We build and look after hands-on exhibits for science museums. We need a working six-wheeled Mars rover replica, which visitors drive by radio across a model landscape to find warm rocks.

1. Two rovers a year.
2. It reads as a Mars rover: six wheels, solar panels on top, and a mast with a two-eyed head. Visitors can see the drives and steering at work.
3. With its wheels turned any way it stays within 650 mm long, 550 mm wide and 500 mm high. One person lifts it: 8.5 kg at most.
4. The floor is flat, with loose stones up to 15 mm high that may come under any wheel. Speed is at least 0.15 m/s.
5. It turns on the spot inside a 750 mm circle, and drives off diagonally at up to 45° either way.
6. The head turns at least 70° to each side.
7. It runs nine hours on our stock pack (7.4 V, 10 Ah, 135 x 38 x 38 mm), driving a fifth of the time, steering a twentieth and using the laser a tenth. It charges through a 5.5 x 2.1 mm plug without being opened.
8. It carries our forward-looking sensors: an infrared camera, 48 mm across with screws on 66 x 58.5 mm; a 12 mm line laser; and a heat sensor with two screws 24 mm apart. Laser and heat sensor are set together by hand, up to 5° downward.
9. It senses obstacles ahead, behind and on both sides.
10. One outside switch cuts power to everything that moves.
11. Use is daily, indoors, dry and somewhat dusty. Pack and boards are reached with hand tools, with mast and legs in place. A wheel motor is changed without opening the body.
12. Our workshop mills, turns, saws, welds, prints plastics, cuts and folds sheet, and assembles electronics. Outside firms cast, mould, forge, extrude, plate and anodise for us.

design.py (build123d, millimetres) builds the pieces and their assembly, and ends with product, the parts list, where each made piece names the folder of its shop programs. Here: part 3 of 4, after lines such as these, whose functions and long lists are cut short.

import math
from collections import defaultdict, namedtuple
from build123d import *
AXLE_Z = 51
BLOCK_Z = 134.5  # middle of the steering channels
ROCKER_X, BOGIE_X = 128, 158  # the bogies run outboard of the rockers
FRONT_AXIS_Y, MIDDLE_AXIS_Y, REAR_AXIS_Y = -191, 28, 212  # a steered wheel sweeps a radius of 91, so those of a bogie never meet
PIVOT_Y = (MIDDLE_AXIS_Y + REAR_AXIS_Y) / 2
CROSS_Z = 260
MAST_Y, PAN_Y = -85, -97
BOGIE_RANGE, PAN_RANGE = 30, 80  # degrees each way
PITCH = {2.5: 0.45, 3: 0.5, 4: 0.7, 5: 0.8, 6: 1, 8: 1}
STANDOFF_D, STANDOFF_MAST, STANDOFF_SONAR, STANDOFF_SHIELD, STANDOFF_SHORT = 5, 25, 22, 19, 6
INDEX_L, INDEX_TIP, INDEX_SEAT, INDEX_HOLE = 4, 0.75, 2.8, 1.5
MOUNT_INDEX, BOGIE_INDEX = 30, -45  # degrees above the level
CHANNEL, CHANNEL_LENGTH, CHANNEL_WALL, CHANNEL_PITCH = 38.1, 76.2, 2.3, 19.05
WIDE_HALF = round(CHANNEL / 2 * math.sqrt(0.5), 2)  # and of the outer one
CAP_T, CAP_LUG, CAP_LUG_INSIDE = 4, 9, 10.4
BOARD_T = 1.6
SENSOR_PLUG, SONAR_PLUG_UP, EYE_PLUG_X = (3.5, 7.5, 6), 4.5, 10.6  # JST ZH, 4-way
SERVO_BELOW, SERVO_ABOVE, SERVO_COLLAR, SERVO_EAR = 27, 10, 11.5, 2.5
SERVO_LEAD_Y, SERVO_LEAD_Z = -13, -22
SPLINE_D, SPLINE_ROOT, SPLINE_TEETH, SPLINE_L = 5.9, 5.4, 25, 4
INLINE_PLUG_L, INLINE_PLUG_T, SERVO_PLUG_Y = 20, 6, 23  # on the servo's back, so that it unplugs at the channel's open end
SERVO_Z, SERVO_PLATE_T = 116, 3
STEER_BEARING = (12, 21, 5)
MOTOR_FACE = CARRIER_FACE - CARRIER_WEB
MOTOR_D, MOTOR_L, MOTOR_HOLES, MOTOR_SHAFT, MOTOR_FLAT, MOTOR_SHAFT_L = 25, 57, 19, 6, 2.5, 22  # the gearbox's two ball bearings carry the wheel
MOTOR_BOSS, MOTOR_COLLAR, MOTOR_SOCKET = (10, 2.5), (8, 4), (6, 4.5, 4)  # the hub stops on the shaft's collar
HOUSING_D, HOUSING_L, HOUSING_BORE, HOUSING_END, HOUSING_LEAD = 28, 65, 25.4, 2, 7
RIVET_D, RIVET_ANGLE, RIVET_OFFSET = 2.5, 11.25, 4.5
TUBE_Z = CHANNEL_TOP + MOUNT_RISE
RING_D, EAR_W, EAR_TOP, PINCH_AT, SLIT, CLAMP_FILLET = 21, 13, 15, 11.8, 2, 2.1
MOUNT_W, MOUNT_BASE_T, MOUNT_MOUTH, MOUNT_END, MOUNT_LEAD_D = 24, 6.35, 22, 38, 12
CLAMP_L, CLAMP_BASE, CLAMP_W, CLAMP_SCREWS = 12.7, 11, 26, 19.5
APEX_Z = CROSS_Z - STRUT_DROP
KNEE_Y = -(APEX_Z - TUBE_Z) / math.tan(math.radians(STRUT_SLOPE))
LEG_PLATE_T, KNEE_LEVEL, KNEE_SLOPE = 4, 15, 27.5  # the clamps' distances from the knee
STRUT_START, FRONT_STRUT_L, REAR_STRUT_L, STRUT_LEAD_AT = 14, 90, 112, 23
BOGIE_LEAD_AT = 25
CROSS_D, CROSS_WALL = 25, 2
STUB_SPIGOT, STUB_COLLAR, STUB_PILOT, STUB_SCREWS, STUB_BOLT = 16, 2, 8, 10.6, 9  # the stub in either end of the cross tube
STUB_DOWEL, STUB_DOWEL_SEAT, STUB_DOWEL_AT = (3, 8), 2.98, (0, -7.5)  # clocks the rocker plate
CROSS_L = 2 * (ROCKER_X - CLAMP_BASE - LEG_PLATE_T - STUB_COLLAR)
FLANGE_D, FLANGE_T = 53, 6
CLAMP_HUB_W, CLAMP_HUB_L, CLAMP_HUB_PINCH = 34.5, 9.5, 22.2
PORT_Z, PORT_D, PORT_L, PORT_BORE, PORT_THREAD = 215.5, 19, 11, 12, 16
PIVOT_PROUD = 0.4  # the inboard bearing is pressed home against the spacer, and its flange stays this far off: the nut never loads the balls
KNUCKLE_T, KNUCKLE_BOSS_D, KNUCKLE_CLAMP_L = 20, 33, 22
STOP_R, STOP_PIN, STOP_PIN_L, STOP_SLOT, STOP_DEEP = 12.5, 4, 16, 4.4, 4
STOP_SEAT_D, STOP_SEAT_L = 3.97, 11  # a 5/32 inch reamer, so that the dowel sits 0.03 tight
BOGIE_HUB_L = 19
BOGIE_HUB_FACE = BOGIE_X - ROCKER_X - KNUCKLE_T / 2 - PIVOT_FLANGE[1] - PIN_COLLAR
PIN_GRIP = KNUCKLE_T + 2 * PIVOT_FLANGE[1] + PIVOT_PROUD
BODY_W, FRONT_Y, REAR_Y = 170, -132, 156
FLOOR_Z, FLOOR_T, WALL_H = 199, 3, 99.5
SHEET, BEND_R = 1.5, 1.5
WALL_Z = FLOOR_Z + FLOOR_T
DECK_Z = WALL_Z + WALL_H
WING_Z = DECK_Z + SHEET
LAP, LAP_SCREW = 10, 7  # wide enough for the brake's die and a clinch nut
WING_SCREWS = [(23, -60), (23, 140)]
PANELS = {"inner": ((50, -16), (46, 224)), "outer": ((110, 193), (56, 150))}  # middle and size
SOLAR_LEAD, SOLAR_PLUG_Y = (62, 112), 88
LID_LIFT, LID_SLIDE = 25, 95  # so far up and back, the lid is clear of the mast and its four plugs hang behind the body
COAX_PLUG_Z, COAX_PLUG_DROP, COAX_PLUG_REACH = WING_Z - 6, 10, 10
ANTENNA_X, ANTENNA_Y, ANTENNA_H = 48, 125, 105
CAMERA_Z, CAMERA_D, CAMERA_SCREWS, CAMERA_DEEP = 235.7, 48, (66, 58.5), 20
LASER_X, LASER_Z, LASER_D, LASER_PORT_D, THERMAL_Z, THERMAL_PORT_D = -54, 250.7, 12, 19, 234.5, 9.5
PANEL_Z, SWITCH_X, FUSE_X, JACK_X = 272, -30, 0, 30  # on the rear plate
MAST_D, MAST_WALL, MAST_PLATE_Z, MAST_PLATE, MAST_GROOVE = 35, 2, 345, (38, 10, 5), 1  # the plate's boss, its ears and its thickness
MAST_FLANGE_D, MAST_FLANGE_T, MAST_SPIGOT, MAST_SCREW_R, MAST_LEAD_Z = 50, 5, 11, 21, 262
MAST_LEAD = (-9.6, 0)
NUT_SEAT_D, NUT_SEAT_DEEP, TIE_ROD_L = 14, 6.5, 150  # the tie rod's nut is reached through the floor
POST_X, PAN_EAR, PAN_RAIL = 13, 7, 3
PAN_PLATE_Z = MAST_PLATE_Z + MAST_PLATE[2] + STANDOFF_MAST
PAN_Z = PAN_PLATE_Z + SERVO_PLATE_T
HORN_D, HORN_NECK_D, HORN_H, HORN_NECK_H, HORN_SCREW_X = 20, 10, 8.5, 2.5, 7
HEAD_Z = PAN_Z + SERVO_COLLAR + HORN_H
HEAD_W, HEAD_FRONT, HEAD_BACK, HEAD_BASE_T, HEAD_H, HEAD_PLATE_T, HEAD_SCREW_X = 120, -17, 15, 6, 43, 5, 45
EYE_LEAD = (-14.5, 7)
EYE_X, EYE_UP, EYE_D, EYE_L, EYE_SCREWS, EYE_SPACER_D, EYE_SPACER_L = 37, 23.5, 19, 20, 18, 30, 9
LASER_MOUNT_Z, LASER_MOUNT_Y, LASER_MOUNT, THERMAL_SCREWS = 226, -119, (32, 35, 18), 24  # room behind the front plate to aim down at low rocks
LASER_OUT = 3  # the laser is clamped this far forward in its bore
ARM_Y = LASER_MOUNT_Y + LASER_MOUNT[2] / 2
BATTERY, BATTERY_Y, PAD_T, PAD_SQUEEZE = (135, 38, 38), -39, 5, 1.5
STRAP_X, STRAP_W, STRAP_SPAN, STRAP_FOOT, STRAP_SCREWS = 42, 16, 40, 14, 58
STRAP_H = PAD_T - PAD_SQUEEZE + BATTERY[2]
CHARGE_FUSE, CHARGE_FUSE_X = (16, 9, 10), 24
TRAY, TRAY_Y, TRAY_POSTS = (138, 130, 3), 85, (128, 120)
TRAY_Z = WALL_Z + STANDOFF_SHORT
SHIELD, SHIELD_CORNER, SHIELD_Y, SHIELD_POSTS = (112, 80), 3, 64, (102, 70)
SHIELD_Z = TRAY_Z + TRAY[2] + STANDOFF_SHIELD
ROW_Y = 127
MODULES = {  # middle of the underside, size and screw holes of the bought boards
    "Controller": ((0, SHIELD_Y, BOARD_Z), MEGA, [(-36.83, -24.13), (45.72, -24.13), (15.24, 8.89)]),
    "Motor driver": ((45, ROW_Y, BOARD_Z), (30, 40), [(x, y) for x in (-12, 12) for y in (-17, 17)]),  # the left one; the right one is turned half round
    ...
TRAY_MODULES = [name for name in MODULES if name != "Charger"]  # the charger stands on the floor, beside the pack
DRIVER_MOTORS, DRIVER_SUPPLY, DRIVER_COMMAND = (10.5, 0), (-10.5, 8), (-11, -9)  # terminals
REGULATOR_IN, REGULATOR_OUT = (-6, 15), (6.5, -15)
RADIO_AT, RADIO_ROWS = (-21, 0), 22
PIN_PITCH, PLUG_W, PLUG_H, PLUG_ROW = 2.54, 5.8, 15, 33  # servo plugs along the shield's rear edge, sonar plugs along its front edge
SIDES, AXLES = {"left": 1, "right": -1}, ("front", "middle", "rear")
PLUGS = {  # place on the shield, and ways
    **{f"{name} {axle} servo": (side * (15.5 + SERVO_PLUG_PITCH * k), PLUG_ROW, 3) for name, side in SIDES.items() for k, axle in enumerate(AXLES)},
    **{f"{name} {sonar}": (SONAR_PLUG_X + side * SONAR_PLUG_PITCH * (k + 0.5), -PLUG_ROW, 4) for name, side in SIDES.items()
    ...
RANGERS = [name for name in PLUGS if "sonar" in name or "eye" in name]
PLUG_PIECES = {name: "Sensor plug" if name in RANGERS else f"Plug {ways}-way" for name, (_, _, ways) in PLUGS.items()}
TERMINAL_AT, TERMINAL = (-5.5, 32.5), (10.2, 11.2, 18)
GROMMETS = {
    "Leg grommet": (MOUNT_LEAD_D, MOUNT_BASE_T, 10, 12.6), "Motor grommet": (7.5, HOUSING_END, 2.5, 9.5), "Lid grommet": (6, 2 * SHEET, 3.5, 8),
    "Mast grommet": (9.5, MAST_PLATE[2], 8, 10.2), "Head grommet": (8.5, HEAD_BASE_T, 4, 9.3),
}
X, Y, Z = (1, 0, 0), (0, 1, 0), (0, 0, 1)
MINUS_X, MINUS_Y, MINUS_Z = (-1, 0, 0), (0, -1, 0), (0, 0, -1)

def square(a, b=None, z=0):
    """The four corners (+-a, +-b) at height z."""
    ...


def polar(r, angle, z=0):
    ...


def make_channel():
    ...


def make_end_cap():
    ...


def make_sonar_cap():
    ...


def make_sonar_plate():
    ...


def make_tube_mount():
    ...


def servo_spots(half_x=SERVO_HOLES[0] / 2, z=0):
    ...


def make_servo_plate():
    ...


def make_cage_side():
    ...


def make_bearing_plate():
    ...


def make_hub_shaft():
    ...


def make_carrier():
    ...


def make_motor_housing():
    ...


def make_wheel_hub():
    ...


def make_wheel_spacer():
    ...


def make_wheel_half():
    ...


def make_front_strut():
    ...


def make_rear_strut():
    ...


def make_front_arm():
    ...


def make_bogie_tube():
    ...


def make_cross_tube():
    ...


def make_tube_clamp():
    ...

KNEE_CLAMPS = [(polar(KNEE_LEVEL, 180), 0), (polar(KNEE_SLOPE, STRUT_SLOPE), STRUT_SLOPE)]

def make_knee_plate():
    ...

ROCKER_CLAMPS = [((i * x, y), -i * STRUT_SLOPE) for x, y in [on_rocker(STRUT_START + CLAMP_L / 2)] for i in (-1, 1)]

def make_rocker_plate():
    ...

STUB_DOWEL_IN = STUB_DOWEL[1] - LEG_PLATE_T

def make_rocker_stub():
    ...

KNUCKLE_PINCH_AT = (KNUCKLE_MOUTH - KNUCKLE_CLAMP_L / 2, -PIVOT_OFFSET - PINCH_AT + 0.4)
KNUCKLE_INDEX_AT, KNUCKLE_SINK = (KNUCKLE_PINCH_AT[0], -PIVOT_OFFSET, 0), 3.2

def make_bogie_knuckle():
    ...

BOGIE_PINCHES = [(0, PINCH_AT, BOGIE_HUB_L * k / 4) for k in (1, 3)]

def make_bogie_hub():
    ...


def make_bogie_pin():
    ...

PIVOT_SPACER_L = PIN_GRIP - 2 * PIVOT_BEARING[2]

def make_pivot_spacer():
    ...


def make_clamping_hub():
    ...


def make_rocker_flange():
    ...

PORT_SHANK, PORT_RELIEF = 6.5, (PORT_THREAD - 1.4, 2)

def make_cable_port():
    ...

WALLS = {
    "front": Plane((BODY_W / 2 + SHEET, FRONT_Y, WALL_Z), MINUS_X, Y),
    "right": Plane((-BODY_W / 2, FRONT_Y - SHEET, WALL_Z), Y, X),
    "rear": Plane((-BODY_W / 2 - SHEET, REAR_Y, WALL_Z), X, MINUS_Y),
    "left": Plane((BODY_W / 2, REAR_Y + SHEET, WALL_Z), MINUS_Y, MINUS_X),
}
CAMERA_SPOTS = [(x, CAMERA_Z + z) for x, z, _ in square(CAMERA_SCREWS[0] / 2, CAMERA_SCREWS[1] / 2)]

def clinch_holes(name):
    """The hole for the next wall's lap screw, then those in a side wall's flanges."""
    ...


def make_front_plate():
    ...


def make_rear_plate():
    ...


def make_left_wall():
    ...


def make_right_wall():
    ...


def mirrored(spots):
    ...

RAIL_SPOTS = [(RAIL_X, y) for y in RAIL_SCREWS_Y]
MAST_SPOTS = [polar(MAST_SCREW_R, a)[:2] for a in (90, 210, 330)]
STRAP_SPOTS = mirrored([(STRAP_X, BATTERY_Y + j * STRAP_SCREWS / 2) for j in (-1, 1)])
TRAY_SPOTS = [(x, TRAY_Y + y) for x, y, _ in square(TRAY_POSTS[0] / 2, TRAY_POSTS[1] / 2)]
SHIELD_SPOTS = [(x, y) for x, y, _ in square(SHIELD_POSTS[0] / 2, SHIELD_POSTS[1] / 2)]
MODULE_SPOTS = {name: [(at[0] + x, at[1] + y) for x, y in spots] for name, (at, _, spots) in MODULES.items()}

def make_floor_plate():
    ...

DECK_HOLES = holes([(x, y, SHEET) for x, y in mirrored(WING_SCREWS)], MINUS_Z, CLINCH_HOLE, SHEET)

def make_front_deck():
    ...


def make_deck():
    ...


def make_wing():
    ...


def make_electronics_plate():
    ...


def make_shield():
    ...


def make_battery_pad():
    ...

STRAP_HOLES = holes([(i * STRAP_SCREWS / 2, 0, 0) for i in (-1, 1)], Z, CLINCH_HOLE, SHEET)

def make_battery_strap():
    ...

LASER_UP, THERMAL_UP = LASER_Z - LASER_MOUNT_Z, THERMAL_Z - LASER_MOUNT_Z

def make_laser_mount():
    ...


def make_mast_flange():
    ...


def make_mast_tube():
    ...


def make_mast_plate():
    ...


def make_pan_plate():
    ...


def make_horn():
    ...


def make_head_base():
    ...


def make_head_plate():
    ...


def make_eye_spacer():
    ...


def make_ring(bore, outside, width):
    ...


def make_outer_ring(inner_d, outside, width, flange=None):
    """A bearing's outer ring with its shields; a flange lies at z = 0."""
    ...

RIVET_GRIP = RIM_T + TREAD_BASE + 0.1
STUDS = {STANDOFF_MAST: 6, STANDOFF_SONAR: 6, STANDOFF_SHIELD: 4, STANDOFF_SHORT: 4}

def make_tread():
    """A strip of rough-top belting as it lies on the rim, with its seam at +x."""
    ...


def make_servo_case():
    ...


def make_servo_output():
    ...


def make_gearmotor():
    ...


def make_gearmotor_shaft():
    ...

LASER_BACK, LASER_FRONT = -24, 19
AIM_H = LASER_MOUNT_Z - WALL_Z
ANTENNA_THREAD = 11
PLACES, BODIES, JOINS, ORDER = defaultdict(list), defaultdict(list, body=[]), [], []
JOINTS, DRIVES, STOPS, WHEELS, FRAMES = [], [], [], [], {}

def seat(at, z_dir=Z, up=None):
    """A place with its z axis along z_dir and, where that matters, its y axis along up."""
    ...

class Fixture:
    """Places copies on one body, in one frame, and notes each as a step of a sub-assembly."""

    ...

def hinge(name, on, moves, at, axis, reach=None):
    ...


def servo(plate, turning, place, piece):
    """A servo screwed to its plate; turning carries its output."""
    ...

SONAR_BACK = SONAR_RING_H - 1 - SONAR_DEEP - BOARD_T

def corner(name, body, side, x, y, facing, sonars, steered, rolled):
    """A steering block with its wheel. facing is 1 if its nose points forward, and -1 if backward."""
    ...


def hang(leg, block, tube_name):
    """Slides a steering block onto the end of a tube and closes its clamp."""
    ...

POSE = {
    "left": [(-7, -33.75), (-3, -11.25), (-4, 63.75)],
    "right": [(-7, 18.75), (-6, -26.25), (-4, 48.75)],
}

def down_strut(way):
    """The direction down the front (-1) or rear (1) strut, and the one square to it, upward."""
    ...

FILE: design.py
def bogie(name, side):
    body = name + " bogie"
    beam = Fixture(body, []).group(body)
    held = beam.within(seat((side * BOGIE_X, PIVOT_Y + side * BOGIE_HUB_L / 2, TUBE_Z), (0, -side, 0), Z))
    beam.hub = held.put("Bogie hub", Location())
    beam.pin = held.put("Bogie pin", seat((-BOGIE_HUB_FACE, 0, BOGIE_HUB_L / 2), MINUS_X), MINUS_X, 20)
    beam.dowel = held.put("Stop dowel", seat((STOP_SEAT_L - BOGIE_HUB_FACE, -STOP_R, BOGIE_HUB_L / 2), MINUS_X), MINUS_X, 20)
    spar = beam.put("Bogie tube", seat((side * BOGIE_X, MIDDLE_AXIS_Y + MOUNT_MOUTH, TUBE_Z), Y, Z), Y, 100)
    held.index((0, 0, BOGIE_HUB_L / 2), polar(1, BOGIE_INDEX))
    for at in BOGIE_PINCHES:
        held.pinch(at, MINUS_X)
    JOINS.extend([[beam.pin, beam.hub, "press"], [beam.dowel, beam.hub, "press"], [beam.hub, spar, "clamp"]])
    hang(beam, corner(name + " middle", body, side, BOGIE_X, MIDDLE_AXIS_Y, 1, False, *POSE[name][1]), spar)
    hang(beam, corner(name + " rear", body, side, BOGIE_X, REAR_AXIS_Y, -1, True, *POSE[name][2]), spar)
    return beam


def leg_plate(leg, piece, side, y, z, seats):
    """A rocker or knee plate with a tube clamp at each seat on its outboard face."""
    x, clamps = side * ROCKER_X, []
    leg.put(piece, seat((x - side * (CLAMP_BASE + LEG_PLATE_T / 2) - LEG_PLATE_T / 2, y, z), X, Z))
    for at, angle in seats:
        along = Vector(0, *polar(side, angle)[:2])
        clamp = leg.within(seat(Vector(x, y + at[0], z + at[1]) - along * CLAMP_L / 2, along, (side, 0, 0)))
        clamps.append((clamp.put("Tube clamp", Location(), Y, 20), clamp.frame))
        clamp.screws("Button screw M3x10", [(i * CLAMP_SCREWS / 2, -CLAMP_BASE - LEG_PLATE_T, CLAMP_L / 2) for i in (-1, 1)], MINUS_Y)
    return clamps


def close_clamps(leg, clamps, tubes):
    for (clamp, place), held in zip(clamps, tubes):
        leg.within(place).index((0, 0, CLAMP_L / 2), MINUS_Y)
        leg.within(place).pinch((0, PINCH_AT, CLAMP_L / 2), MINUS_X)
        JOINS.append([clamp, held, "clamp"])


def rocker(name, side):
    x = side * ROCKER_X
    leg = Fixture("body", []).group(name + " rocker")
    clamps, struts = leg_plate(leg, "Rocker plate", side, 0, CROSS_Z, ROCKER_CLAMPS), []
    for piece, way in (("Front strut", -1), ("Rear strut", 1)):
        down, up = down_strut(way)
        struts.append(leg.put(piece, seat(Vector(x, 0, APEX_Z) + down * STRUT_START, down, up), down, 30))
    close_clamps(leg, clamps, struts)

    knee = leg.group(name + " knee")
    clamps = leg_plate(knee, "Knee plate", side, KNEE_Y, TUBE_Z, KNEE_CLAMPS)
    leg.mount(knee, down_strut(-1)[0], 50)
    arm = leg.put("Front arm", seat((x, FRONT_AXIS_Y + MOUNT_MOUTH, TUBE_Z), Y, Z), MINUS_Y, 50)
    close_clamps(leg, clamps, (arm, struts[0]))

    body = name + " bogie"
    place = seat((x, PIVOT_Y, TUBE_Z), X, down_strut(1)[1])
    pivot = leg.within(place).group(name + " knuckle")
    knuckle = pivot.put("Bogie knuckle", Location())
    middle = -side * PIVOT_PROUD / 2
    for way in (side, -side):
        ring = seat((0, 0, middle + way * PIN_GRIP / 2), (0, 0, -way))
        pair = [pivot.copy("Pivot bearing outer", ring), pivot.within(ring, body).copy("Pivot bearing inner", Location())]
        pivot.step(pair, (0, 0, way), 15)
        JOINS.append([pair[0], knuckle, "press"])
        if way == side:
            pivot.within(Pos(0, 0, middle - PIVOT_SPACER_L / 2), body).put("Pivot spacer", Location(), (0, 0, -side), 25)
    leg.mount(pivot, down_strut(1)[0], 40)
    leg.within(place).index(KNUCKLE_INDEX_AT, MINUS_Z)
    leg.within(place).screws("Cap screw M3x16", [(*KNUCKLE_PINCH_AT, KNUCKLE_T / 2 - KNUCKLE_SINK)], Z, 24)
    JOINS.append([knuckle, struts[1], "clamp"])

    hang(leg, corner(name + " front", "body", side, ROCKER_X, FRONT_AXIS_Y, 1, True, *POSE[name][0]), arm)
    beam = bogie(name, side)
    leg.mount(beam, (side, 0, 0), 120)
    inboard = leg.within(seat((x + middle - side * PIN_GRIP / 2, PIVOT_Y, TUBE_Z), (-side, 0, 0)), body)
    inboard.put("Washer M6", Location(), Z, 20)
    inboard.put("Locknut M6", Pos(0, 0, 1.6), Z, 20)
    hinge(body, "body", body, [x, PIVOT_Y, TUBE_Z], [1, 0, 0], [-BOGIE_RANGE, BOGIE_RANGE])
    JOINTS[-1] |= {"lifted": True, "holds_by": "load"}  # in use uneven ground swings a bogie, with the rover on its wheels
    STOPS.extend({"joint": body, "at": end, "between": [beam.dowel, knuckle]} for end in (-BOGIE_RANGE, BOGIE_RANGE))
    return leg


def nutted_wall(rover, name, piece):
    wall = rover.group(piece.lower())
    own, (lap, *rails) = wall.within(Location(WALLS[name])), clinch_holes(name)
    sheet = own.put(piece, Location())
    own.clinch(sheet, 2.5, [lap])
    own.clinch(sheet, 3, rails)
    return wall


def side_wall(rover, name, side):
    wall = nutted_wall(rover, name, name.capitalize() + " wall")
    root = wall.within(seat((side * BODY_W / 2, 0, CROSS_Z), (side, 0, 0), Z))
    hub = root.put("Clamping hub", Pos(0, 0, -SHEET - CLAMP_HUB_L), MINUS_Z, 20)
    root.put("Rocker flange", Location(), Z, 20)
    root.screws("Button screw M3x16", square(WIDE_HALF, z=FLANGE_T), Z)  # drawn tight only after the hub's pinch screw
    root.put("Cable port", Pos(0, PORT_Z - CROSS_Z, 0), Z, 20)
    root.put("Port nut", seat((0, PORT_Z - CROSS_Z, -SHEET), MINUS_Z, Y), MINUS_Z, 20)
    rover.mount(wall, Z, 40)
    rover.screws("Button screw M3x6", [(side * x, y, FLOOR_Z) for x, y in RAIL_SPOTS], MINUS_Z)
    return hub, rover.within(root.frame)


HALF_TURN = Location((0, 2 * ROW_Y, 0), (0, 0, 180))  # takes the left driver to the right one's place


def module(base, name):
    """A bought board on its standoffs."""
    at = MODULES[name][0]
    base.screws("Standoff M3x6", [(*spot, at[2] - STANDOFF_SHORT) for spot in MODULE_SPOTS[name]], Z, 25)
    base.put(name, Pos(at), Z, 25)
    base.screws("Cap screw M3x6", [(*spot, at[2] + BOARD_T) for spot in MODULE_SPOTS[name]], Z, 20)


def electronics(rover):
    rover.screws("Standoff M3x6", [(*at, WALL_Z) for at in TRAY_SPOTS], Z, 110)
    tray, top = rover.group("electronics"), TRAY_Z + TRAY[2]
    tray.put("Electronics plate", Pos(0, 0, TRAY_Z))
    for name in TRAY_MODULES:
        module(tray, name)
    module(tray.within(HALF_TURN), "Motor driver")
    tray.screws("Standoff M3x19", [(x, SHIELD_Y + y, top) for x, y in SHIELD_SPOTS], Z, 25)
    shield = tray.within(Pos(0, SHIELD_Y, SHIELD_Z)).group("shield")
    board = shield.put("Shield", Location())
    # Only the headers and the radio's socket strips are soldered; plugs and radio pull off them
    for piece, x, y in [("Radio", *RADIO_AT), ("Terminal block", *TERMINAL_AT)] + [(PLUG_PIECES[name], x, y) for name, (x, y, _) in PLUGS.items()]:
        JOINS.append([shield.put(piece, Pos(x, y, BOARD_T), Z, 20), board, "solder"])
    tray.mount(shield, Z, 20)
    tray.screws("Button screw M3x6", [(x, SHIELD_Y + y, SHIELD_Z + BOARD_T) for x, y in SHIELD_SPOTS], Z, 20)
    rover.mount(tray, Z, 110)
    rover.screws("Button screw M3x6", [(*at, top) for at in TRAY_SPOTS], Z, 100)


def end_plates(rover):
    front = nutted_wall(rover, "front", "Front plate")
    front.put("Camera", seat((0, FRONT_Y + SHEET, CAMERA_Z), MINUS_Y, Z), Y, 20)
    front.screws("Button screw M3x6", [(x, FRONT_Y, z) for x, z in CAMERA_SPOTS], MINUS_Y)
    rover.mount(front, Z, 110)
    rear = nutted_wall(rover, "rear", "Rear plate")
    for piece, nut, x, way in (("Main switch", "Thin nut M12", SWITCH_X, -1), ("Fuse holder", "Thin nut M12", FUSE_X, 1), ("Charge jack", "Thin nut M8", JACK_X, 1)):
        faces = {1: REAR_Y, -1: REAR_Y - SHEET}
        rear.put(piece, seat((x, faces[way], PANEL_Z), Y, Z), (0, way, 0), 40)
        rear.put(nut, seat((x, faces[-way], PANEL_Z), (0, -way, 0), Z), (0, -way, 0), 40)
    rover.mount(rear, Z, 110)
    for plane in WALLS.values():
        rover.within(Location(plane)).screws("Button screw M2.5x5", [(0, WALL_H / 2, LAP_SCREW)], MINUS_X)


def scanner(rover):
    """The laser over the thermopile, on their aiming arm."""
    aimed = rover.group("scanner")
    aimed.put("Aiming arm", Pos(LASER_X, ARM_Y, WALL_Z))
    mount = aimed.within(seat((LASER_X, LASER_MOUNT_Y, LASER_MOUNT_Z), MINUS_Y, Z))
    mount.put("Laser mount", Location(), Y, 20)
    mount.put("Thermopile", Pos(0, THERMAL_UP, 0), Z, 20)
    mount.screws("Cap screw M2.5x6", [(i * THERMAL_SCREWS / 2, THERMAL_UP, BOARD_T) for i in (-1, 1)], Z, 15)
    mount.put("Laser", Pos(0, LASER_UP, LASER_OUT), Z, 40)
    mount.screws("Set screw M3x5", [(LASER_D / 2 + 4.98, LASER_UP, -LASER_MOUNT[2] / 2)], X, 15)
    rover.mount(aimed, Y, 13, then=[(0, 0, 110)])
    rover.screws("Button screw M4x10", [(LASER_X, ARM_Y, FLOOR_Z)], MINUS_Z)


def battery(rover):
    """The pack drops in between mast and cross tube; screws from below draw its straps down and squeeze the pad."""
    rover.step([pack := rover.copy("Battery", Pos(0, BATTERY_Y, WALL_Z + PAD_T - PAD_SQUEEZE))], Z, 100, then=[(0, 60, 0)])
    for name, side in SIDES.items():
        strap = rover.within(Location((side * STRAP_X, BATTERY_Y, WALL_Z), (0, 0, 90))).group(name + " battery strap")
        strap.clinch(strap.put("Battery strap", Location()), 3, STRAP_HOLES)
        rover.mount(strap, Z, STRAP_H + SHEET, then=[(0, -10, 0), (0, 0, 70)])
    rover.screws("Button screw M3x6", [(*at, FLOOR_Z) for at in STRAP_SPOTS], MINUS_Z)
    JOINS.append([rover.put("Charge fuse", Pos(CHARGE_FUSE_X, BATTERY_Y, WALL_Z + STRAP_H), Z, 70), pack, "glue"])  # taped on

def deck_and_wings(rover):
    """The lid goes on last: eight screws open the body to the battery, the boards and the aiming arm, with mast and legs in place."""
    lid, top = rover.group("lid"), WING_Z + SHEET
    deck = lid.within(Pos(0, 0, DECK_Z))
    sheet = deck.put("Deck", Location())
    deck.clinch(sheet, 3, DECK_HOLES)
    for side in SIDES.values():
        wing = lid.put("Wing", seat((0, 0, WING_Z + SHEET * (side < 0)), (0, 0, side), Y), Z, 20)
        lid.screws("Button screw M3x5", [(side * x, y, top) for x, y in WING_SCREWS], Z)
        lid.put("Lid grommet", Pos(side * SOLAR_LEAD[0], SOLAR_LEAD[1], top), Z, 10)
        JOINS.append([deck.put("Solar plug", Pos(side * SOLAR_LEAD[0], SOLAR_PLUG_Y, 0), MINUS_Z, 10), sheet, "glue"])  # its socket is taped on
        for kind, ((x, y), _) in PANELS.items():
            JOINS.append([lid.put(f"Solar panel {kind}", Pos(side * x, y, top), Z, 20), wing, "glue"])
    for x, y in mirrored([(ANTENNA_X, ANTENNA_Y)]):
        lid.put("Antenna", Pos(x, y, WING_Z), Z, 20)
        lid.put("Thin nut M6", seat((x, y, DECK_Z), MINUS_Z), MINUS_Z, 15)
        lid.put("Coax plug", Pos(x, y, COAX_PLUG_Z), MINUS_Z, 15)
    rover.put("Front deck", Pos(0, 0, DECK_Z), MINUS_Y, 60)
    rover.mount(lid, Z, LID_LIFT, then=[(0, LID_SLIDE, 0), (0, 0, 140)])  # its leads are plugged in before it slides forward
    rover.screws("Button screw M3x6", [(x, y, top) for x, y in mirrored(RAIL_SPOTS)], Z)


def mast_head(rover):
    top = MAST_PLATE_Z + MAST_PLATE[2]
    cap = rover.within(Pos(0, MAST_Y, 0)).group("mast plate")
    cap.put("Mast plate", Pos(0, 0, MAST_PLATE_Z))
    cap.put("Tie rod", Pos(0, 0, top), MINUS_Z, 15)
    cap.put("Mast grommet", Pos(*MAST_LEAD, top), Z, 15)
    rover.mount(cap, Z, TIE_ROD_L + 10)
    under = rover.within(seat((0, MAST_Y, WALL_Z + NUT_SEAT_DEEP), MINUS_Z))
    under.put("Washer M5", Location(), Z, 20)
    under.put("Locknut M5", Pos(0, 0, 1), Z, 20)
    pan = rover.within(Pos(0, PAN_Y, 0))
    pan.screws("Standoff M3x25", servo_spots(POST_X, top), Z, 12)
    neck = pan.group("pan servo")
    neck.put("Pan plate", Pos(0, 0, PAN_PLATE_Z))
    head = pan.within(Location(), "head")
    DRIVES.append({"joint": "mast pan", "by": servo(neck, head, Pos(0, 0, PAN_Z), "Pan servo"), "rated": 0.5, "peak": 1.3, "speed": 300})
    pan.mount(neck, Z, 40)
    pan.screws("Cap screw M3x8", servo_spots(POST_X, PAN_Z), Z, 20)
    face = head.group("head")
    face.put("Horn", Pos(0, 0, HEAD_Z - HORN_H))
    face.put("Head base", Pos(0, 0, HEAD_Z), Z, 20)
    face.put("Head grommet", Pos(*EYE_LEAD, HEAD_Z + HEAD_BASE_T), Z, 15)
    face.screws("Button screw M3x12", [(i * HORN_SCREW_X, 0, HEAD_Z + HEAD_BASE_T) for i in (-1, 1)], Z)
    upright = face.within(seat((0, HEAD_BACK + HEAD_PLATE_T, HEAD_Z), MINUS_Y, Z))
    upright.put("Head plate", Location(), MINUS_Z, 20)
    upright.screws("Button screw M3x12", [(i * HEAD_SCREW_X, HEAD_BASE_T / 2, 0) for i in (-1, 1)], MINUS_Z)
    for i in (-1, 1):
        eye = upright.within(Pos(i * EYE_X, EYE_UP, HEAD_PLATE_T))
        eye.put("Eye spacer", Location(), Z, 40)
        sensor = eye.put("Eye", Pos(0, 0, EYE_SPACER_L), Z, 40)
        JOINS.append([eye.put("Sensor plug", Pos(EYE_PLUG_X, 0, EYE_SPACER_L + BOARD_T), X, 8), sensor, "solder"])
        eye.screws("Cap screw M2.5x14", square(EYE_SCREWS / 2, z=EYE_SPACER_L + BOARD_T), Z, 40)
    head.mount(face, Z, 20)
    head.screws("Button screw M3x16", [(0, 0, HEAD_Z + HEAD_BASE_T)], Z, 55)
    hinge("mast pan", "body", "head", [0, PAN_Y, HEAD_Z], [0, 0, 1], [-PAN_RANGE, PAN_RANGE])


def lay_out():
    rover = Fixture("body", [])
    floor = rover.put("Floor plate", Pos(0, 0, FLOOR_Z))
    rover.put("Mast flange", Pos(0, MAST_Y, WALL_Z), Z, 20)
    rover.screws("Button screw M3x8", [(x, MAST_Y + y, FLOOR_Z) for x, y in MAST_SPOTS], MINUS_Z)
    JOINS.append([rover.put("Battery pad", Pos(0, BATTERY_Y, WALL_Z), Z, 20), floor, "glue"])
    module(rover, "Charger")
    roots = [side_wall(rover, name, side) for name, side in SIDES.items()]
    cross = rover.put("Cross tube", seat((-CROSS_L / 2, 0, CROSS_Z), X, Z), X, CROSS_L)
    for hub, root in roots:
        root.index((0, 0, -SHEET - CLAMP_HUB_L / 2), MINUS_X, CROSS_D)
        root.pinch((0, CLAMP_HUB_PINCH, -SHEET - CLAMP_HUB_L / 2), MINUS_X, then=[(0, 0, -20), (0, 40, 0)])
        JOINS.append([hub, cross, "clamp"])
    electronics(rover)
    end_plates(rover)
    scanner(rover)
    for name, side in SIDES.items():
        end = rover.within(seat((side * CROSS_L / 2, 0, CROSS_Z), (side, 0, 0), Z))
        pinned = end.group(name + " stub")
        stub = pinned.put("Rocker stub", Location())
        JOINS.extend([[pinned.put("Rocker dowel", Pos(*STUB_DOWEL_AT, STUB_COLLAR - STUB_DOWEL_IN), Z, 15), stub, "press"], [stub, cross, "glue"]])
        end.mount(pinned, Z, 25)
        end.screws("Button screw M4x25", [(0, -CROSS_D / 2, -STUB_BOLT)], MINUS_Y, 60)
        rover.mount(rocker(name, side), (side, 0, 0), 80)
        end.screws("Button screw M3x12", square(STUB_SCREWS / 2, z=STUB_COLLAR + LEG_PLATE_T), Z, 30)
    rover.put("Mast tube", Pos(0, MAST_Y, WALL_Z + MAST_FLANGE_T), Z, 110)
    mast_head(rover)
    for side in SIDES.values():  # a tie round each harness, just inside its port, takes any pull on it
        tie = rover.copy("Cable tie", seat((side * (BODY_W / 2 - PORT_SHANK - 0.2), 0, PORT_Z), (-side, 0, 0), MINUS_Y))
        rover.steps.append({"put": [tie], "in_place": "tied"})
    battery(rover)
    deck_and_wings(rover)
    ORDER.extend(rover.steps)


def copies(piece, shape):
    return [place * shape for place in PLACES[piece]]


# ---------------------------------------------------------------- cables

# Cores have thin ETFE walls: 0.25 mm2 is 0.9 across and bears 4 A, 0.08 mm2 is 0.7 across. The leads of the legs wear a braid, 0.25 thick.
# Each leg is wired and tried on the bench, and its plugs then go through the port one by one. Servos, motors and sonars unplug in their block.

CABLES = []
DRIVE_D, SONAR_LEAD_D = 2.5, 2.2  # in braid: two or three cores of 0.25 mm2, four of 0.08 mm2
LEAD_D, RIBBON_T = 1.8, 1.2  # bare: two cores of 0.25 mm2 or up to four of 0.08 mm2; a servo's own flat lead
POWER_D, COAX_D, SOLAR_D = 3, 1.2, 1.2
LANE, BEND_RATIO = DRIVE_D + 0.1, 3.5
TRUNK_X, TRUNK_Y, LOOM_Z = 64, 62, 258
SLANT_IN = 6.75  # leads enter a tube at a slant, and meet its axis this far past the hole
BOGIE_LOOPS = {"middle": (-1, 24), "rear": (1, 33)}  # which way each bundle runs, and how far its slack hangs under the pivot
BRAID, BLACK, RED = "#b98f4a plastic", "black plastic", "#c0281e plastic"
LEG_LEADS = {  # lanes in the cable port and in the strut
    ("front", "servo"): ((-0.5, -0.5), (-0.5, -0.5)), ("front", "side sonar"): ((-1.5, -0.5), (0.5, -0.5)),
    ("front", "motor"): ((-0.5, 0.5), (-0.5, 0.5)), ("front", "nose sonar"): ((-1.5, 0.5), (0.5, 0.5)),
    ("middle", "servo"): ((0.5, -1.5), (-1, -0.5)), ("middle", "motor"): ((0.5, 0.5), (-1, 0.5)),
    ("rear", "servo"): ((0.5, -0.5), (0, -0.5)), ("rear", "side sonar"): ((1.5, -0.5), (1, -0.5)),
    ("rear", "motor"): ((0.5, 1.5), (0, 0.5)), ("rear", "nose sonar"): ((1.5, 0.5), (1, 0.5)),
}
SERVO_PLUG_Z = SERVO_Z + SERVO_BELOW + INLINE_PLUG_T / 2
BLOCK_LANES = {"servo": (-0.5, -0.5), "side sonar": (0.5, -0.5), "motor": (-0.5, 0.5), "nose sonar": (0.5, 0.5)}  # outboard and upward


def cable(d, finish, *stretches):
    """Each stretch is a body and the corners of the way on it. Corners are rounded to BEND_RATIO diameters where there is room."""
    bodies, corners = zip(*[(body, Vector(*corner)) for body, way in stretches for corner in way])
    legs, through = [b - a for a, b in zip(corners, corners[1:])], []
    wanted = [0] + [max(2, BEND_RATIO * d * math.tan(math.radians(a.get_angle(b)) / 2)) for a, b in zip(legs, legs[1:])] + [0]
    share = [min(1, leg.length / (a + b or 1)) for leg, a, b in zip(legs, wanted, wanted[1:])]
    trims = [w * min(share[max(k - 1, 0):k + 1]) for k, w in enumerate(wanted)]
    for k, leg in enumerate(legs):
        way = leg.normalized()
        ends = [(bodies[k], corners[k] + way * trims[k]), (bodies[k + 1], corners[k + 1] - way * trims[k + 1])]
        for body, at in ends if leg.length - trims[k] - trims[k + 1] > 0.5 else [ends[k == len(legs) - 1]]:
            through.append([body, [round(v, 2) for v in at], [round(v, 4) for v in way]])
    CABLES.append({"d": d, "finish": finish, "through": through})


def abreast(line, lane, across):
    """The corners of one lead in a bundle along line. lane counts leads along across and above it."""
    line, across = [Vector(*at) for at in line], Vector(across)
    ways = [(b - a).normalized() for a, b in zip(line, line[1:])]
    above = ways[0].cross(across)
    offset = (across * lane[0] + above * math.copysign(1, above.Z) * lane[1]) * LANE
    corners = [line[0] + offset]
    for corner, before, after in zip(line[1:], ways, ways[1:] + ways[-1:]):
        offset -= before * offset.dot(before + after) / before.dot(before + after)
        corners.append(corner + offset)
        offset -= after * offset.dot(after)
    return corners


def rise(at, height):
    return [at, (at[0], at[1], height)]


def plug_top(name):
    x, y, _ = PLUGS[name]
    return (x, SHIELD_Y + y, SHIELD_Z + BOARD_T + (SENSOR_PLUG[2] if name in RANGERS else PLUG_H))


def on_module(name, x, y, height=10):
    """The top of a terminal on a bought board."""
    (x0, y0, z0), _, _ = MODULES[name]
    return (x0 + x, y0 + y, z0 + BOARD_T + height)


def on_driver(side, terminal, along=0):
    x, y, z = on_module("Motor driver", *terminal)
    return (side * x, ROW_Y + side * (y - ROW_Y) + along, z)


def arch(d, finish, start, end, height):
    cable(d, finish, ("body", rise(start, height) + rise(end, height)[::-1]))


def in_block(name, kind):
    """From the tube's mouth down into the channel, and on to what the lead feeds."""
    block, _, out, _ = FRAMES[name]
    u, v = (out * BLOCK_LANES[kind][0] * LANE, BLOCK_LANES[kind][1] * LANE)
    level, plug, high = SERVO_PLUG_Z if kind == "servo" else SERVO_Z + SERVO_BELOW + 4 + v, SONAR_BACK - SENSOR_PLUG[2], BLOCK_Z + SONAR_PLUG_UP
    onward = {
        "servo": [(0, SERVO_PLUG_Y - INLINE_PLUG_L / 2, level)],
        "nose sonar": [(u, -14, level), (0, -22, high), (0, -CHANNEL_LENGTH / 2 - CAP_T - plug, high)],
        "side sonar": [(u, -12, level), (7 * out, -CHANNEL_PITCH, high + 2), (13 * out, -CHANNEL_PITCH, high), ((CHANNEL / 2 + STANDOFF_SONAR + plug) * out, -CHANNEL_PITCH, high)],
        "motor": [(u, -12, level), (-6.5 * out, -22.5, level), (-6.5 * out, -22.5, BLOCK_Z - CHANNEL / 2 - 3)],
    }[kind]
    return [block.point(at) for at in [(u, -v - 1, TUBE_Z + v), (u, -v - 1, level), *onward]]


def servo_lead(name):
    """A steering servo's own lead, from its plug forward over its back."""
    block, _, out, _ = FRAMES[name]
    end, back, inlet = SERVO_PLUG_Y + INLINE_PLUG_L / 2, SERVO_Z + SERVO_BELOW + RIBBON_T / 2 + 0.2, SERVO_LEAD_Y + 0.5
    way = [(0, end, SERVO_PLUG_Z), (0, end + 4.2, SERVO_PLUG_Z), (8 * out, end + 4.2, back), (8 * out, -3, back), (0, inlet, back), (0, inlet, SERVO_Z - SERVO_LEAD_Z + 1.5)]
    cable(RIBBON_T, BLACK, (block.body, [block.point(at) for at in way]))


def leg_lead(name, side, axle, kind, height):
    """From the shield or the driver through the port and the leg tubes to one steering block."""
    port_lane, strut_lane = LEG_LEADS[axle, kind]
    block, carrier, out, _ = FRAMES[f"{name} {axle}"]
    source = on_driver(side, DRIVER_MOTORS, 7 * AXLES.index(axle) - 7) if kind == "motor" else plug_top(f"{name} {axle} {kind}")
    trunk = abreast([(side * (BODY_W / 2 + PORT_L + 5), 0, PORT_Z), (side * TRUNK_X, 0, PORT_Z),
                     (side * TRUNK_X, TRUNK_Y, PORT_Z + 9), (side * TRUNK_X, TRUNK_Y, LOOM_Z)], port_lane, Y)
    start = rise(source, height) + [(trunk[-1].X, trunk[-1].Y, height)] + trunk[-2::-1]
    way = -1 if axle == "front" else 1
    apex, outboard, down = Vector(side * ROCKER_X, 0, APEX_Z), (side, 0, 0), down_strut(way)[0]
    joined = apex + down * (STRUT_START + STRUT_LEAD_AT + SLANT_IN)
    entry = [(apex.X, 4 * way, joined.Z), joined]
    if axle == "front":
        knee = [(apex.X, KNEE_Y, TUBE_Z), (apex.X, FRONT_AXIS_Y, TUBE_Z)]
        stretches = [("body", start + abreast(entry + knee, strut_lane, outboard)[:-1] + in_block(f"{name} {axle}", kind))]
    else:
        along, sag = BOGIE_LOOPS[axle]
        inside = Vector(side * BOGIE_X, PIVOT_Y + along * (BOGIE_LEAD_AT + SLANT_IN), TUBE_Z)
        low = inside - (0, along * sag, sag)
        strut = abreast(entry + [apex + down * (APEX_Z - low.Z - 2) / -down.Z, low], strut_lane, outboard)[:-1]
        tube_way = abreast([inside + (0, along, 0), inside, low, strut[-1]], BLOCK_LANES[kind], outboard)[2:0:-1]
        stretches = [("body", start + strut), (block.body, tube_way + in_block(f"{name} {axle}", kind))]
    if kind == "motor":
        end, level = MOTOR_FACE - HOUSING_L, AXLE_Z + HOUSING_LEAD
        # The loop is long enough to go round the cage when the motor is steered to the far side
        loop = [(-6, -32 * out, level + 36), (-22, -38 * out, level + 24), (end - 12, -18 * out, level + 20), (end - 11, 0, level),
                (MOTOR_FACE - MOTOR_L - MOTOR_SOCKET[2], 0, level)]
        stretches.append((carrier.body, [carrier.point(at) for at in loop]))
    cable(SONAR_LEAD_D if "sonar" in kind else DRIVE_D, BRAID, *stretches)


def mast_leads():
    """Up the mast to the pan servo and, with a slack loop, to both eyes."""
    top, over = MAST_PLATE_Z + MAST_PLATE[2], CROSS_Z + CROSS_D / 2 + 5
    for k, (name, dx, dy) in enumerate((("pan servo", -1.5, -2.2), ("right eye", -2.7, 0.5), ("left eye", -1.6, 2.2))):
        x, y, spread = MAST_LEAD[0] + dx, MAST_Y + MAST_LEAD[1] + dy, (k - 2) * 2
        way = rise(plug_top(name), over) + [(spread, -20, over), (spread, -50, MAST_LEAD_Z), (spread, MAST_Y + 9, MAST_LEAD_Z),
                                            (x, MAST_Y + 2 + 2 * k, MAST_LEAD_Z + 30), (x, y, MAST_PLATE_Z - 20)]
        if name == "pan servo":
            inlet, level = PAN_Y + SERVO_LEAD_Y + 1, PAN_Z + SERVO_LEAD_Z
            cable(RIBBON_T, BLACK, ("body", way + [(x, y, level), (x, inlet, level), (-1.9, inlet, level)]))
        else:
            side, base = 2 * k - 3, HEAD_Z + HEAD_BASE_T + LEAD_D / 2 + 0.1
            plug = (side * EYE_X + EYE_PLUG_X, PAN_Y + HEAD_BACK - EYE_SPACER_L - BOARD_T - SENSOR_PLUG[2], HEAD_Z + EYE_UP)
            hole, ahead = (EYE_LEAD[0] + side * LEAD_D / 2, PAN_Y + EYE_LEAD[1], HEAD_Z - 7), plug[1] - 6.3
            slack = [(x, y, top + 7), (x - 13, y + 12, top + 16), (x - 13, y + 12, PAN_Z + 1)]
            along = [(16, ahead, base), (plug[0], ahead, base)] if side > 0 else [(plug[0] + 1, ahead, base + 5.5)]
            cable(LEAD_D, BLACK, ("body", way + slack),
                  ("head", [(hole[0] - 6, hole[1] + 9, hole[2] - 2), *rise(hole, base + 6), *along, (plug[0], ahead, plug[2]), plug]))


def power_leads():
    pack, over, blades = WALL_Z + STRAP_H, CROSS_Z + CROSS_D / 2 + 12, REAR_Y - SHEET - 26
    first = [on_driver(-1, DRIVER_SUPPLY, i * PIN_PITCH) for i in (-1, 1)]
    # Battery plus through fuse and main switch to the right driver, and battery minus straight to it
    cable(POWER_D, RED, ("body", rise((-10, BATTERY_Y, pack), over) + [(FUSE_X, 70, over), (FUSE_X, 100, PANEL_Z), (FUSE_X, REAR_Y - 32, PANEL_Z)]))
    cable(POWER_D, RED, ("body", [(FUSE_X - 5, REAR_Y - 22, PANEL_Z), (FUSE_X - 17, REAR_Y - 22, PANEL_Z), (FUSE_X - 12, 105, PANEL_Z + 5),
                                  (SWITCH_X - 4, 103, PANEL_Z + 10), (SWITCH_X, blades - 10, PANEL_Z + 10), (SWITCH_X, blades, PANEL_Z + 10)]))
    cable(POWER_D, RED, ("body", [(SWITCH_X, blades, PANEL_Z - 10), (SWITCH_X, blades - 12, PANEL_Z - 10), (*first[1][:2], PANEL_Z - 28), first[1]]))
    cable(POWER_D, BLACK, ("body", rise((-20, BATTERY_Y, pack), over) + rise(first[0], over)[::-1]))
    # Minus and plus on through servo regulator and left driver to the camera regulator, and from the servo regulator to the shield
    for k, (i, finish) in enumerate(((-1, BLACK), (1, RED))):
        chain = [first[k], on_module("Servo regulator", REGULATOR_IN[0] - i * PIN_PITCH, REGULATOR_IN[1]), on_driver(1, DRIVER_SUPPLY, i * PIN_PITCH),
                 on_module("Camera regulator", -4 - i * PIN_PITCH, -6, 6)]
        for n, ends in enumerate(zip(chain, chain[1:])):
            arch(POWER_D, finish, *ends, 240 + 4 * k + 8 * (n % 2))
        screw = (TERMINAL_AT[0] + i * PIN_PITCH, SHIELD_Y + TERMINAL_AT[1] + TERMINAL[1] / 2, SHIELD_Z + BOARD_T + 9)
        cable(POWER_D, finish, ("body", rise(on_module("Servo regulator", REGULATOR_OUT[0] + i * PIN_PITCH, REGULATOR_OUT[1]), screw[2]) + [screw]))
    # Two-core leads from the jack through the charger to the fuse on the pack, and a heavy link from there into the pack
    fuse = [(CHARGE_FUSE_X + i * 4, BATTERY_Y, pack + CHARGE_FUSE[2]) for i in (-1, 1)]
    cable(LEAD_D, RED, ("body", [(JACK_X, REAR_Y - 13, PANEL_Z), (JACK_X, 110, PANEL_Z), (40, 70, over - 1), *rise(on_module("Charger", -4, -16), over - 1)[::-1]]))
    arch(LEAD_D, RED, on_module("Charger", 4, 16), fuse[1], 262)
    arch(POWER_D, RED, fuse[0], (-2, BATTERY_Y, pack), fuse[0][2] + 11)
    # The two panels of a wing share a plug under the deck, from which a lead with slack for the lid goes to the jack's tags
    under, hung = DECK_Z - INLINE_PLUG_T / 2, DECK_Z - 10
    for side in (1, -1):
        x = side * SOLAR_LEAD[0]
        for k, ((_, y), (_, length)) in enumerate(PANELS.values()):
            toward, top = 1 - 2 * k, WING_Z + SHEET + SOLAR_D / 2
            tab = (x + side * 24 * k, y + toward * length / 2, top)
            hole = (x + side * (1.2 * k - 0.6), SOLAR_LEAD[1] + k - 0.4, top + 5)
            rising = [(tab[0], hole[1], top + 1)] if k else [(hole[0], tab[1] + 4, top)]
            cable(SOLAR_D, BLACK, ("body", [tab, *rising, *rise(hole, under - 3), (hole[0], SOLAR_PLUG_Y + INLINE_PLUG_L / 2, under)]))
        loop = [(x, SOLAR_PLUG_Y - INLINE_PLUG_L / 2, under), (x, 50, under), (side * 42, 50, hung), (side * 42, 96, hung), (JACK_X + 6 * side, 116, hung)]
        cable(LEAD_D, BLACK, ("body", loop + [(JACK_X + side * 2, y, PANEL_Z + 1) for y in (132, REAR_Y - 13)]))


def sensor_leads():
    """The camera's supply, both antennas, the drivers' command leads, laser and thermopile."""
    over, back = CROSS_Z + CROSS_D / 2 + 8, FRONT_Y + SHEET + CAMERA_DEEP
    camera = lambda x, z: [(3 * x, -60, over), (3 * x, MAST_Y - 12, over - 10), (1.8 * x, back + 10, CAMERA_Z + z + 4), (1.6 * x, back, CAMERA_Z + z)]
    cable(LEAD_D, BLACK, ("body", rise(on_module("Camera regulator", 7.5, 4, 6), over) + camera(11, -2)))
    hung, radio = COAX_PLUG_Z - COAX_PLUG_DROP, (RADIO_AT[0], SHIELD_Y + 6, SHIELD_Z + BOARD_T + 9.5)
    slack = lambda side: [(side * ANTENNA_X, ANTENNA_Y - COAX_PLUG_REACH, hung), (side * ANTENNA_X, 15, hung), (side * 34, 15, hung)]  # for the lid
    cable(COAX_D, BLACK, ("body", slack(1) + [(34, 85, hung), (21, 85, hung)] + camera(7, 14)))
    cable(COAX_D, BLACK, ("body", slack(-1) + rise(radio, hung)[::-1]))
    for name, side in SIDES.items():
        arch(LEAD_D, BLACK, plug_top(name + " driver"), on_driver(side, DRIVER_COMMAND), 254)
    cable(LEAD_D, BLACK, ("body", rise(plug_top("laser"), over) + [(LASER_X, -40, over), (LASER_X, -75, LASER_Z), (LASER_X, LASER_MOUNT_Y - LASER_OUT - LASER_BACK, LASER_Z)]))
    edge = (LASER_X + 15.5, LASER_MOUNT_Y - BOARD_T / 2 - 0.2, THERMAL_Z + 5)
    cable(LEAD_D, BLACK, ("body", rise(plug_top("thermopile"), over + 3) + [(-30, -40, over + 3), (-30, -95, edge[2]), (-30, edge[1], edge[2]), edge]))


def wire_up():
    for name, side in SIDES.items():
        for k, (axle, kind) in enumerate(LEG_LEADS):
            leg_lead(name, side, axle, kind, LOOM_Z + k)
        for axle in AXLES:
            servo_lead(f"{name} {axle}")
    mast_leads()
    power_leads()
    sensor_leads()


# ---------------------------------------------------------------- the list of pieces

ALUMINIUM, SHEET_ALUMINIUM = "aluminium 6061-T6", "aluminium 5052-H32"
MADE = ["Channel", "End cap", "Sonar cap", "Sonar plate", "Tube mount", "Servo plate", "Cage side", "Bearing plate", "Hub shaft", "Carrier", "Motor housing",
        "Wheel hub", "Wheel spacer", "Wheel half", "Front strut", "Rear strut", "Front arm", "Bogie tube", "Cross tube", "Tube clamp", "Knee plate",
        "Rocker plate", "Rocker stub", "Bogie knuckle", "Bogie hub", "Bogie pin", "Pivot spacer", "Clamping hub", "Rocker flange", "Cable port",
        "Floor plate", "Front plate", "Rear plate", "Left wall", "Right wall", "Front deck", "Deck", "Wing", "Electronics plate", "Shield",
        "Battery pad", "Battery strap", "Laser mount", "Mast flange", "Mast tube", "Mast plate", "Pan plate", "Horn", "Head base", "Head plate",
        "Eye spacer"]
MATERIALS = {
    **{name: (SHEET_ALUMINIUM, "aluminium") for name in ("Front plate", "Rear plate", "Left wall", "Right wall", "Battery strap")},
    "Bogie pin": ("stainless steel 303", "stainless steel"), "Shield": ("FR4", "green plastic"), "Battery pad": ("foam", "black plastic"),
}
STANDARDS = {"Button": "ISO7380", "Cap": "ISO4762", "Countersunk": "ISO10642", "Set": "ISO4026", "Cone": "ISO4027"}


def thread(male, d, start, end, pitch=None):
    return {"male": male, "d": d, "pitch": pitch or PITCH[d], "from": list(start), "to": list(end)}


def tapped(spots, depth, d=3):
    return [thread(False, d, at, (at[0], at[1], at[2] - depth)) for at in spots]


def unit(name, finish, grams, material="ABS", **more):
    return {"bought": name, "finish": finish, "material": material, "grams": grams, **more}


def piece_list():
    pieces = {}
    for name in MADE:
        material, finish = MATERIALS.get(name, (ALUMINIUM, "aluminium"))
        pieces[name] = {"folder": name.lower().replace(" ", "_"), "material": material, "finish": finish}
    pieces["Cable port"]["threads"] = [thread(True, PORT_THREAD, (0, 0, -PORT_RELIEF[1]), (0, 0, -PORT_SHANK), 1)]
    pieces["Mast plate"]["threads"] = tapped([(0, 0, MAST_PLATE[2])], MAST_PLATE[2], 5)
    servo_name = "standard digital servo 6 V 1.8 A, 1.3 N m, 180 degrees, metal gears, 25-tooth spline on two ball bearings"
    motor_name = "DC gear motor 25 mm, 6 V 2.4 A, 172:1, 34 rpm, 1.0 N m, 6 mm D shaft on two ball bearings, keyed socket"
    pivot_name = "flanged ball bearing F688-2Z 8 x 16 x 5"
    for kind, finish in (("Steering", "black plastic"), ("Pan", "#8d8a88 paint")):
        pieces[kind + " servo case"] = unit(servo_name, finish, 56, "PA6-GF30")
        pieces[kind + " servo output"] = unit(servo_name, "steel", 4, "steel C45", threads=tapped([(0, 0, SERVO_COLLAR + SPLINE_L)], 8))
    for length, stud in STUDS.items():
        pieces[f"Standoff M3x{length}"] = unit(f"round aluminium spacer, male-female M3 x {length}", "aluminium", round(0.05 * (length + stud), 1), ALUMINIUM,
                                               threads=[thread(True, 3, (0, 0, 0), (0, 0, -stud))] + tapped([(0, 0, length)], min(length - 0.8, 8)))
    for name, (hole, wall, bore, _) in GROMMETS.items():
        pieces[name] = unit(f"slit silicone grommet, hole {hole}, wall {wall:g}, bore {bore}", "#c4c4c0 plastic", round(0.002 * hole * hole + 0.1, 1), "silicone")
    pieces |= {
        "Tread": unit("rough-top conveyor belting 24.5 x 5.5, cut to length", "#c8692f plastic", 31, "rubber NR"),
        "Gearmotor": unit(motor_name, "zinc steel", 86, "steel DC01", threads=tapped([(i * MOTOR_HOLES / 2, 0, 0) for i in (-1, 1)], 6.5)),
        "Gearmotor shaft": unit(motor_name, "steel", 7, "steel C45"),
        "Steering bearing inner": {"bought": "BEARING 6801"},
        "Steering bearing outer": {"bought": "BEARING 6801"},
        "Pivot bearing inner": unit(pivot_name, "steel", 1.5, "bearing steel 100Cr6"),
        "Pivot bearing outer": unit(pivot_name, "steel", 3, "bearing steel 100Cr6"),
        "Sonar": unit("ultrasonic range sensor 5 V 3 mA, with trigger input", "black plastic", 5),
        "Eye": unit("ultrasonic range sensor with horn 5 V 3 mA, with trigger input", "black plastic", 7),
        "Camera": unit("infrared Wi-Fi camera 5 V 2 W", "black plastic", 55, threads=tapped(square(CAMERA_SCREWS[0] / 2, CAMERA_SCREWS[1] / 2), 4)),
        "Laser": unit("green line laser module 532 nm, 3.3 V 0.8 W, 38 degree lens", "brass", 22, "brass C360"),
        "Thermopile": unit("8 x 1 thermopile array sensor 5 V 5 mA", "black plastic", 4),
        "Aiming arm": unit("miniature lockable ball mount M4", "black paint", 20, ALUMINIUM,
                           threads=[thread(True, 4, (0, 0, AIM_H), (0, 0, AIM_H + 6)), thread(False, 4, (0, 0, 0), (0, 0, 8))]),
        "Antenna": unit("whip antenna with bulkhead socket", "black plastic", 10, threads=[thread(True, 6, (0, 0, 0), (0, 0, -ANTENNA_THREAD), 0.75)]),
        "Coax plug": unit("right-angle SMA plug", "brass", 3, "brass C360", threads=[thread(False, 6, (0, 0, 0), (0, 0, -6), 0.75)]),
        "Solar panel inner": unit("thin-film solar panel 9.6 V 0.4 W with blocking diode", "#1c2238 plastic", 5, "PET"),
        "Solar panel outer": unit("thin-film solar panel 9.6 V 0.3 W with blocking diode", "#1c2238 plastic", 4, "PET"),
        "Battery": unit("lithium-ion battery pack 7.4 V 10 Ah 30 A with protection board and thermistor", "#2456a6 plastic", 390, "PVC"),
        "Controller": unit("microcontroller board, Mega 2560 outline, 5 V 0.1 A", "#14637a plastic", 37, "FR4"),
        "Motor driver": unit("three-channel motor driver module 6 to 18 V, 3 x 3 A, with current limit and current reading on each channel", "black plastic", 14, "FR4"),
        "Servo regulator": unit("step-down regulator module 6 V 15 A", "green plastic", 15, "FR4"),
        "Camera regulator": unit("step-down regulator module 5 V 2.5 A", "green plastic", 3, "FR4"),
        "Charger": unit("lithium-ion charger module, 9 to 18 V or solar in, 8.4 V 2 A out, with 3 A fuse", "green plastic", 10, "FR4"),
        "Radio": unit("UHF radio module 900 MHz 3.3 V 0.2 A on socket strips", "#2456a6 plastic", 6, "FR4"),
        **{f"Plug {ways}-way": unit(f"keyed header and crimp plug, 2.54 pitch, {ways}-way, 4 A", "white plastic", 0.3 * ways, "PA6") for ways in (2, 3, 4)},
        "Sensor plug": unit("keyed header and crimp plug, JST ZH, 1.5 pitch, 4-way, 1 A", "white plastic", 0.3, "PA6"),
        "Servo plug": unit("keyed wire-to-wire plug and socket, 2.54 pitch, 3-way, 4 A", "black plastic", 1, "PA6"),
        "Solar plug": unit("keyed wire-to-wire plug and socket, 2.54 pitch, 2-way, 4 A", "black plastic", 0.7, "PA6"),
        "Charge fuse": unit("in-line fuse holder with mini blade fuse 3 A", "black plastic", 3, "PA6"),
        "Terminal block": unit("screw terminal block, 5.08 pitch, 2-way, 24 A", "green plastic", 4, "PA6"),
        "Main switch": unit("toggle switch 12 V 30 A, M12 bush", "black plastic", 22, threads=[thread(True, 12, (0, 0, 0), (0, 0, 11), 1)]),
        "Fuse holder": unit("panel fuse holder with slow fuse 5 x 20, 15 A", "black plastic", 8, threads=[thread(True, 12, (0, 0, 0), (0, 0, -11), 1)]),
        "Charge jack": {"bought": "JACK 5.5x2.1"},
        "Tie rod": {"bought": f"ROD M5x{TIE_ROD_L}"},
        "Stop dowel": unit(f"hardened dowel pin ISO 8734 {STOP_PIN} m6 x {STOP_PIN_L}", "steel", 1.6, "bearing steel 100Cr6"),
        "Rocker dowel": {"bought": "ISO2338 {}x{}".format(*STUB_DOWEL)},
        "Circlip": unit("retaining clip for shafts, DIN 471 12 x 1", "blackened steel", 0.5, "spring steel", flexible=True),
        "Port nut": unit("panel nut M16 x 1, 19 across flats", "steel", 2.5, "brass C360", threads=[thread(False, PORT_THREAD, (0, 0, 0), (0, 0, 3), 1)]),
        "Rivet": {"bought": f"RIVET {RIVET_D}x{RIVET_GRIP:.1f}"},
        "Cable tie": unit("cable tie 2.5 x 100, trimmed", "black plastic", 0.2, "PA6"),
        "Clinch nut M2.5": {"bought": "CLINCH M2.5"},
        "Clinch nut M3": {"bought": "CLINCH M3"},
        "Washer M5": {"bought": "ISO7089 M5"},
        "Washer M6": {"bought": "ISO7089 M6"},
        "Locknut M5": {"bought": "ISO7040 M5"},
        "Locknut M6": {"bought": "ISO7040 M6"},
        "Thin nut M6": {"bought": "ISO4035 M6x0.75"},
        "Thin nut M8": {"bought": "ISO4035 M8x1"},
        "Thin nut M12": {"bought": "ISO4035 M12x1"},
    }
    for name in PLACES:
        if " screw " in name:
            pieces[name] = {"bought": f"{STANDARDS[name.split()[0]]} {name.split()[-1]}", "finish": "stainless steel"}
    pieces["Cone screw M3x4"] |= {"material": "stainless steel 304", "grams": 0.14, "threads": [thread(True, 3, (0, 0, 0), (0, 0, (3 - INDEX_TIP) / 2 - INDEX_L))]}
    return pieces


def show():
    def steered(left, right):
        return {f"{name} {axle} steering": angle - pose[0] for name, angles in zip(SIDES, (left, right)) for axle, angle, pose in zip(AXLES, angles, POSE[name])}

    straight = (0, 0, 0)
    spin = [round(math.degrees(math.atan2(y - MIDDLE_AXIS_Y, x))) for x, y in ((ROCKER_X, FRONT_AXIS_Y), (BOGIE_X, MIDDLE_AXIS_Y), (BOGIE_X, REAR_AXIS_Y))]
    return [
        {"move": {"roll": 300, "mast pan": 60, **steered(straight, straight)}, "seconds": 1.8},
        {"move": {"mast pan": -60, **steered(spin, [-angle for angle in spin])}, "seconds": 1},
        {"move": {"mast pan": 40, **steered((40, 40, 40), (40, 40, 40))}, "seconds": 0.9},
        {"move": {"mast pan": 0, "left bogie": 12, "right bogie": -12, **steered(straight, straight)}, "seconds": 0.8},
        {"move": {"left bogie": 0, "right bogie": 0}, "seconds": 0.5},
        {"move": {"roll": 0, **{joint: 0 for joint in steered(straight, straight)}}, "seconds": 1.8},
    ]


if __name__ == "__main__":
    lay_out()
    wire_up()
    assembly = Compound(children=[
        *copies("Channel", make_channel()),  # Channel
        *copies("End cap", make_end_cap()),  # End cap
        *copies("Sonar cap", make_sonar_cap()),  # Sonar cap
        *copies("Sonar plate", make_sonar_plate()),  # Sonar plate
        *copies("Tube mount", make_tube_mount()),  # Tube mount
        *copies("Servo plate", make_servo_plate()),  # Servo plate
        *copies("Cage side", make_cage_side()),  # Cage side
        *copies("Bearing plate", make_bearing_plate()),  # Bearing plate
        *copies("Hub shaft", make_hub_shaft()),  # Hub shaft
        *copies("Carrier", make_carrier()),  # Carrier
        *copies("Motor housing", make_motor_housing()),  # Motor housing
        *copies("Wheel hub", make_wheel_hub()),  # Wheel hub
        *copies("Wheel spacer", make_wheel_spacer()),  # Wheel spacer
        *copies("Wheel half", make_wheel_half()),  # Wheel half
        *copies("Front strut", make_front_strut()),  # Front strut
        *copies("Rear strut", make_rear_strut()),  # Rear strut
        *copies("Front arm", make_front_arm()),  # Front arm
        *copies("Bogie tube", make_bogie_tube()),  # Bogie tube
        *copies("Cross tube", make_cross_tube()),  # Cross tube
        *copies("Tube clamp", make_tube_clamp()),  # Tube clamp
        *copies("Knee plate", make_knee_plate()),  # Knee plate
        *copies("Rocker plate", make_rocker_plate()),  # Rocker plate
        *copies("Rocker stub", make_rocker_stub()),  # Rocker stub
        *copies("Bogie knuckle", make_bogie_knuckle()),  # Bogie knuckle
        *copies("Bogie hub", make_bogie_hub()),  # Bogie hub
        *copies("Bogie pin", make_bogie_pin()),  # Bogie pin
        *copies("Pivot spacer", make_pivot_spacer()),  # Pivot spacer
        *copies("Clamping hub", make_clamping_hub()),  # Clamping hub
        *copies("Rocker flange", make_rocker_flange()),  # Rocker flange
        *copies("Cable port", make_cable_port()),  # Cable port
        *copies("Floor plate", make_floor_plate()),  # Floor plate
        *copies("Front plate", make_front_plate()),  # Front plate
        *copies("Rear plate", make_rear_plate()),  # Rear plate
        *copies("Left wall", make_left_wall()),  # Left wall
        *copies("Right wall", make_right_wall()),  # Right wall
        *copies("Front deck", make_front_deck()),  # Front deck
        *copies("Deck", make_deck()),  # Deck
        *copies("Wing", make_wing()),  # Wing
        *copies("Electronics plate", make_electronics_plate()),  # Electronics plate
        *copies("Shield", make_shield()),  # Shield
        *copies("Battery pad", make_battery_pad()),  # Battery pad
        *copies("Battery strap", make_battery_strap()),  # Battery strap
        *copies("Laser mount", make_laser_mount()),  # Laser mount
        *copies("Mast flange", make_mast_flange()),  # Mast flange
        *copies("Mast tube", make_mast_tube()),  # Mast tube
        *copies("Mast plate", make_mast_plate()),  # Mast plate
        *copies("Pan plate", make_pan_plate()),  # Pan plate

        *copies("Horn", make_horn()),  # Horn
        *copies("Head base", make_head_base()),  # Head base
        *copies("Head plate", make_head_plate()),  # Head plate
        *copies("Eye spacer", make_eye_spacer()),  # Eye spacer
        *copies("Tread", make_tread()),  # Tread
        *copies("Steering servo case", make_servo_case()),  # Steering servo case
        *copies("Steering servo output", make_servo_output()),  # Steering servo output
        *copies("Pan servo case", make_servo_case()),  # Pan servo case
        *copies("Pan servo output", make_servo_output()),  # Pan servo output
        *copies("Gearmotor", make_gearmotor()),  # Gearmotor
        *copies("Gearmotor shaft", make_gearmotor_shaft()),  # Gearmotor shaft
        *copies("Steering bearing inner", make_ring(STEER_BEARING[0], 14.9, STEER_BEARING[2])),  # Steering bearing inner
        *copies("Steering bearing outer", make_outer_ring(14.9, *STEER_BEARING[1:])),  # Steering bearing outer
